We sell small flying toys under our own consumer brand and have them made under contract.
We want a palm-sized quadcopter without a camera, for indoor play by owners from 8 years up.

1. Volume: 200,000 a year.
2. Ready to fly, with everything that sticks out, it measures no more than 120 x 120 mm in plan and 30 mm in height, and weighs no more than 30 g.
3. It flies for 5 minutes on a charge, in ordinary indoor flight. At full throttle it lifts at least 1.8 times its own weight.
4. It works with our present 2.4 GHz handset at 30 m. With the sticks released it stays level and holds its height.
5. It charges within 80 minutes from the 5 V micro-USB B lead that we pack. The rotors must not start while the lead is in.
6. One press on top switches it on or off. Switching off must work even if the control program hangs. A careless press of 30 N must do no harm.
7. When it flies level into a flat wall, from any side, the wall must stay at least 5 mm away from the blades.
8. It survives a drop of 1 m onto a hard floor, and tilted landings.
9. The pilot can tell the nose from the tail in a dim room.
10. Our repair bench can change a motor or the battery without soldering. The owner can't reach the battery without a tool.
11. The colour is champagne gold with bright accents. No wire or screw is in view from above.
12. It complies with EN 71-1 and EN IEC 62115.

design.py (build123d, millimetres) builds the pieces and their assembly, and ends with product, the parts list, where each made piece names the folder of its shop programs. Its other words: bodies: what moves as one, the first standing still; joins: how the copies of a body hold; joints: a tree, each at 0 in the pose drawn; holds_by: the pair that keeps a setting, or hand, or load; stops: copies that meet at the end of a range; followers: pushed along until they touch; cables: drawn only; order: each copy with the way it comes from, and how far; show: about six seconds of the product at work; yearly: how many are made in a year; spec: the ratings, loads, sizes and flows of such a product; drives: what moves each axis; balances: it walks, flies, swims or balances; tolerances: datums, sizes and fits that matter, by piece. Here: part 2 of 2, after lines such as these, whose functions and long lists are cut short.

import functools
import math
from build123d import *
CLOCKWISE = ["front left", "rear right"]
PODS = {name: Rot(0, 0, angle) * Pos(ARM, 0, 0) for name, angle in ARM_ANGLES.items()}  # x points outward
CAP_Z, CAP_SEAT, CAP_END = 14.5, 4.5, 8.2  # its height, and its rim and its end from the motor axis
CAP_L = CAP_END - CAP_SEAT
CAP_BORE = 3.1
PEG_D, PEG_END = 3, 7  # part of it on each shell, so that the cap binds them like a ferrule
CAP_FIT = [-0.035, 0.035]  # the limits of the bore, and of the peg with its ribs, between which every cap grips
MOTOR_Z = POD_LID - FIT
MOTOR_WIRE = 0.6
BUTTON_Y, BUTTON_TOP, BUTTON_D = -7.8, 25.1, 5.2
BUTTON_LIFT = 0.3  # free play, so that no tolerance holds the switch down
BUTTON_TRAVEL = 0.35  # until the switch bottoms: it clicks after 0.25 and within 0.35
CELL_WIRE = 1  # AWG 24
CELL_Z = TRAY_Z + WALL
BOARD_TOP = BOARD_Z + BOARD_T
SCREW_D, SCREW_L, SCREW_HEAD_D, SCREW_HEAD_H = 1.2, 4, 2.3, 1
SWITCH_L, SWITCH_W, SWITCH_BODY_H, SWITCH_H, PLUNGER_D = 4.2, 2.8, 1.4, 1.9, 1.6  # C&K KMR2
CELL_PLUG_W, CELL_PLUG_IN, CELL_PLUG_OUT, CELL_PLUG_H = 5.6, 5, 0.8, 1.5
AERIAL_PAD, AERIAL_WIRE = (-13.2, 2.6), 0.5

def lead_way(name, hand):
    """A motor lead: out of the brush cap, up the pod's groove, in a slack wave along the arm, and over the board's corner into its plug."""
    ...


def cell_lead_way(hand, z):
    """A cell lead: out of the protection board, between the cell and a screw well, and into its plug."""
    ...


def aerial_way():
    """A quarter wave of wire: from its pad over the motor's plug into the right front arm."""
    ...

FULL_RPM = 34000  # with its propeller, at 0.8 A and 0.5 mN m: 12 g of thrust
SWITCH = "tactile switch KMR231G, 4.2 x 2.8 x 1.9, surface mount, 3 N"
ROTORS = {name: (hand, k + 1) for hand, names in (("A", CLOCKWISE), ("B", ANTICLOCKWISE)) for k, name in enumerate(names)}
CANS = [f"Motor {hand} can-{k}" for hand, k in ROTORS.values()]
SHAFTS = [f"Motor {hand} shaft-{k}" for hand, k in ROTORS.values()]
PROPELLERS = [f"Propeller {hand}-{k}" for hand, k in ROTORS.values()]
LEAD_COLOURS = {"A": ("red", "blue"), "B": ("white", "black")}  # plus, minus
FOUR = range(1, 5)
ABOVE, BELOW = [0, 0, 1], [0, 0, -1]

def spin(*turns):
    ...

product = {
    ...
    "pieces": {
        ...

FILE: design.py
        "Switch plunger": {"bought": SWITCH, "material": "pom", "finish": "grey plastic", "grams": 0.005},
        "Charging socket": {"bought": "micro-USB B socket Amphenol 10118194, 1.8 A, 10000 matings", "material": "stainless steel", "finish": "nickel", "grams": 0.2},
        "Motor socket": {"bought": "Molex Pico-EZmate 78171-0002 socket, 2 poles, 1.2 pitch, 2.5 A", "material": "pa6", "finish": "black plastic", "grams": 0.03},
        "Motor plug": {"bought": "Molex Pico-EZmate 78172-0002 plug, 2 poles, keyed, 2.5 A", "material": "pa6", "finish": "white plastic", "grams": 0.02},
        "Cell socket": {"bought": "Molex Pico-Lock 205338-0002 socket, 2 poles, 2.0 pitch, 6.5 A", "material": "pa6", "finish": "black plastic", "grams": 0.16},
        "Cell plug": {"bought": "Molex Pico-Lock 205341-0002 plug, 2 poles, keyed, 6.5 A", "material": "pa6", "finish": "white plastic", "grams": 0.08},
        "Shell screw": {"bought": f"TAPPING {SCREW_D}x{SCREW_L}"},
    },
    "bodies": {"frame": ["Lower shell-1"], "button": ["Button-1"], "plunger": ["Switch plunger-1"],
               **{f"{name} rotor": [shaft, propeller] for name, shaft, propeller in zip(ROTORS, SHAFTS, PROPELLERS)}},
    "joins": [["Top panel-1", "Upper shell-1", "glue"], ["Lens-1", "Nose bezel-1", "glue"],
              ["Cell pad-1", "Cell-1", "glue"], ["Cell pad-1", "Flight board-1", "glue"],
              ["Barometer ring-1", "Flight board-1", "glue"], ["Barometer foam-1", "Barometer ring-1", "glue"],
              *[[part, "Flight board-1", "solder"] for part in ("Switch body-1", "Charging socket-1", "Cell socket-1", *[f"Motor socket-{k}" for k in FOUR])],
              ["Cell plug-1", "Cell socket-1", "press"], *[[f"Motor plug-{k}", f"Motor socket-{k}", "press"] for k in FOUR],
              *[[propeller, shaft, "press"] for propeller, shaft in zip(PROPELLERS, SHAFTS)],
              *[[can, "Lower shell-1", "press"] for can in CANS],
              *[[f"Foot-{k}", "Lower shell-1", "snap"] for k in FOUR],
              *[[f"Pod cap-{k}", shell, "press"] for k in FOUR for shell in ("Lower shell-1", "Upper shell-1")]],
    "joints": [*[{"name": name, "type": "hinge", "on": "frame", "moves": f"{name} rotor", "at": [*PODS[name].position][:2] + [MOTOR_Z],
                  "axis": BELOW if name in CLOCKWISE else ABOVE} for name in ROTORS],
               {"name": "button", "type": "slide", "on": "frame", "moves": "button", "at": [0, BUTTON_Y, BUTTON_TOP], "axis": BELOW,
                "range": [-BUTTON_LIFT, BUTTON_TRAVEL], "holds_by": "hand"},  # it lies on the plunger by its weight
               {"name": "switch", "type": "slide", "on": "frame", "moves": "plunger", "at": [0, BUTTON_Y, BOARD_TOP + SWITCH_H], "axis": BELOW,
                "range": [0, BUTTON_TRAVEL], "holds_by": ["Switch plunger-1", "Switch body-1"]}],
    "followers": [{"joint": "switch", "between": ["Switch plunger-1", "Button-1"], "toward": -1}],
    "stops": [{"joint": "button", "at": -BUTTON_LIFT, "between": ["Button-1", "Top panel-1"]},
              {"joint": "button", "at": BUTTON_TRAVEL, "between": ["Button-1", "Switch plunger-1"]},
              {"joint": "switch", "at": BUTTON_TRAVEL, "between": ["Switch plunger-1", "Switch body-1"]}],
    "drives": [{"joint": name, "by": [can, shaft], "rated": 0.0005, "peak": 0.001, "speed": 6 * FULL_RPM} for name, can, shaft in zip(ROTORS, CANS, SHAFTS)],
    "balances": True,  # it flies
    "tolerances": {"Pod cap": {"features": [{"at": [0, 0, -CAP_L / 2], "d": CAP_BORE, "size": CAP_FIT}]},
                   **{shell: {"features": [{"at": list((pod * Pos((CAP_SEAT + PEG_END) / 2, 0, CAP_Z)).position), "d": PEG_D, "size": CAP_FIT} for pod in PODS.values()]}
                      for shell in ("Lower shell", "Upper shell")}},
    # VBAT, 3.7 V: 3.3 A at full throttle and 6 A with all four at peak torque, from the cell (4.5 A, 9 A for 10 s) by two AWG 24 leads and the plug at J2.
    # VUSB, 5 V, 0.2 A: from the socket J1 to the charger U6. It lights the tail lamp D8 when the cell is full.
    # +3V0, 0.3 A at most: from the regulator U5, for the controller U1, the inertial sensor U2, the barometer U3 and the radio U4.
    # Motors 1 to 4, 0.8 A each and 1.5 A at peak torque: from VBAT to the low-side switches Q1 to Q4 (5 A), each by two AWG 30 leads through its arm to J3 to J6.
    # A shunt under each switch tells U1 that motor's current. U1 holds it to 1.5 A, and stops all four if one stays there for 0.3 s (a jammed blade);
    # The button SW1 (0.06 mA) toggles the latch U7, which switches U5 with no help from U1: when +3V0 drops, the gates fall low and the motors stop.
    # VUSB holds that latch off, so no rotor starts on the charging lead; U1 clears it when the cell is flat. Q5 switches the nose lamp, and U1 the tail lamp.
    "cables": [*[{"d": MOTOR_WIRE, "finish": f"{colour} plastic", "through": lead_way(name, hand)}
                 for name, (kind, _) in ROTORS.items() for hand, colour in zip((-1, 1), LEAD_COLOURS[kind])],
               {"d": CELL_WIRE, "finish": "red plastic", "through": cell_lead_way(-1, CELL_Z + 4.6)},
               {"d": CELL_WIRE, "finish": "black plastic", "through": cell_lead_way(1, CELL_Z + 5.8)},
               {"d": AERIAL_WIRE, "finish": "grey plastic", "through": aerial_way()}],
    "order": [{"put": ["Lower shell-1"]},
              {"put": [f"Foot-{k}" for k in FOUR], "from": BELOW, "travel": 6},
              *[{"put": [can, shaft], "from": ABOVE, "travel": 15} for can, shaft in zip(CANS, SHAFTS)],  # their plugs hang out over the arms
              {"group": "board", "steps": [{"put": ["Flight board-1"]},
                                           {"put": ["Switch body-1", "Switch plunger-1"], "from": ABOVE, "travel": 5},
                                           {"put": [f"Motor socket-{k}" for k in FOUR], "from": ABOVE, "travel": 5},
                                           {"put": ["Charging socket-1", "Cell socket-1"], "from": BELOW, "travel": 5},
                                           {"put": ["Barometer ring-1"], "from": ABOVE, "travel": 5},
                                           {"put": ["Barometer foam-1"], "from": ABOVE, "travel": 5},
                                           {"put": ["Cell pad-1"], "from": BELOW, "travel": 5},
                                           {"put": ["Cell-1", "Cell protection-1"], "from": BELOW, "travel": 10},
                                           {"put": ["Cell plug-1"], "from": [1, 0, 0], "travel": CELL_PLUG_IN + 0.5}]},
              {"put": ["@board"], "from": ABOVE, "travel": 15},  # the tongues find its notches
              {"put": [f"Motor plug-{k}" for k in FOUR], "from": ABOVE, "travel": 3},
              {"put": [f"Guard-{k}" for k in FOUR], "from": ABOVE, "travel": 15},  # each collar slides down its can; the upper shell shuts it in
              {"group": "nose", "steps": [{"put": ["Nose bezel-1"]}, {"put": ["Lens-1"], "from": [0, -1, 0], "travel": 5}]},
              {"put": ["@nose"], "from": ABOVE, "travel": 15},
              {"group": "top", "steps": [{"put": ["Upper shell-1"]},
                                         {"put": ["Button-1"], "from": ABOVE, "travel": 10},
                                         {"put": ["Top panel-1"], "from": ABOVE, "travel": 8}]},
              {"put": ["@top"], "from": ABOVE, "travel": 15},
              {"put": [f"Shell screw-{k}" for k in FOUR], "from": BELOW, "travel": 20},
              *[{"put": [f"Pod cap-{k}"], "from": list(pod.position.normalized()), "travel": 6} for k, pod in zip(FOUR, PODS.values())],
              {"put": PROPELLERS, "from": ABOVE, "travel": 8}],
    "show": [{"move": {"button": BUTTON_TRAVEL}, "seconds": 0.4}, {"move": {"button": 0}, "light": True, "seconds": 0.4},
             {"move": spin(1, 1, 1, 1), "seconds": 1.2},  # spin up
             {"move": spin(5, 5, 5, 5), "seconds": 1.4, "steady": True},  # climb
             {"move": spin(10, 10, 8, 8), "seconds": 1.3, "steady": True},  # yaw: the clockwise pair runs faster
             {"move": spin(13, 15, 11, 13), "seconds": 1.3, "steady": True}],  # forward: the rear pair runs faster
    "spec": {"size": [105, 105, 26], "grams": 21.8, "volts": 3.7, "watts": 7.4, "run_hours": 0.09},
}
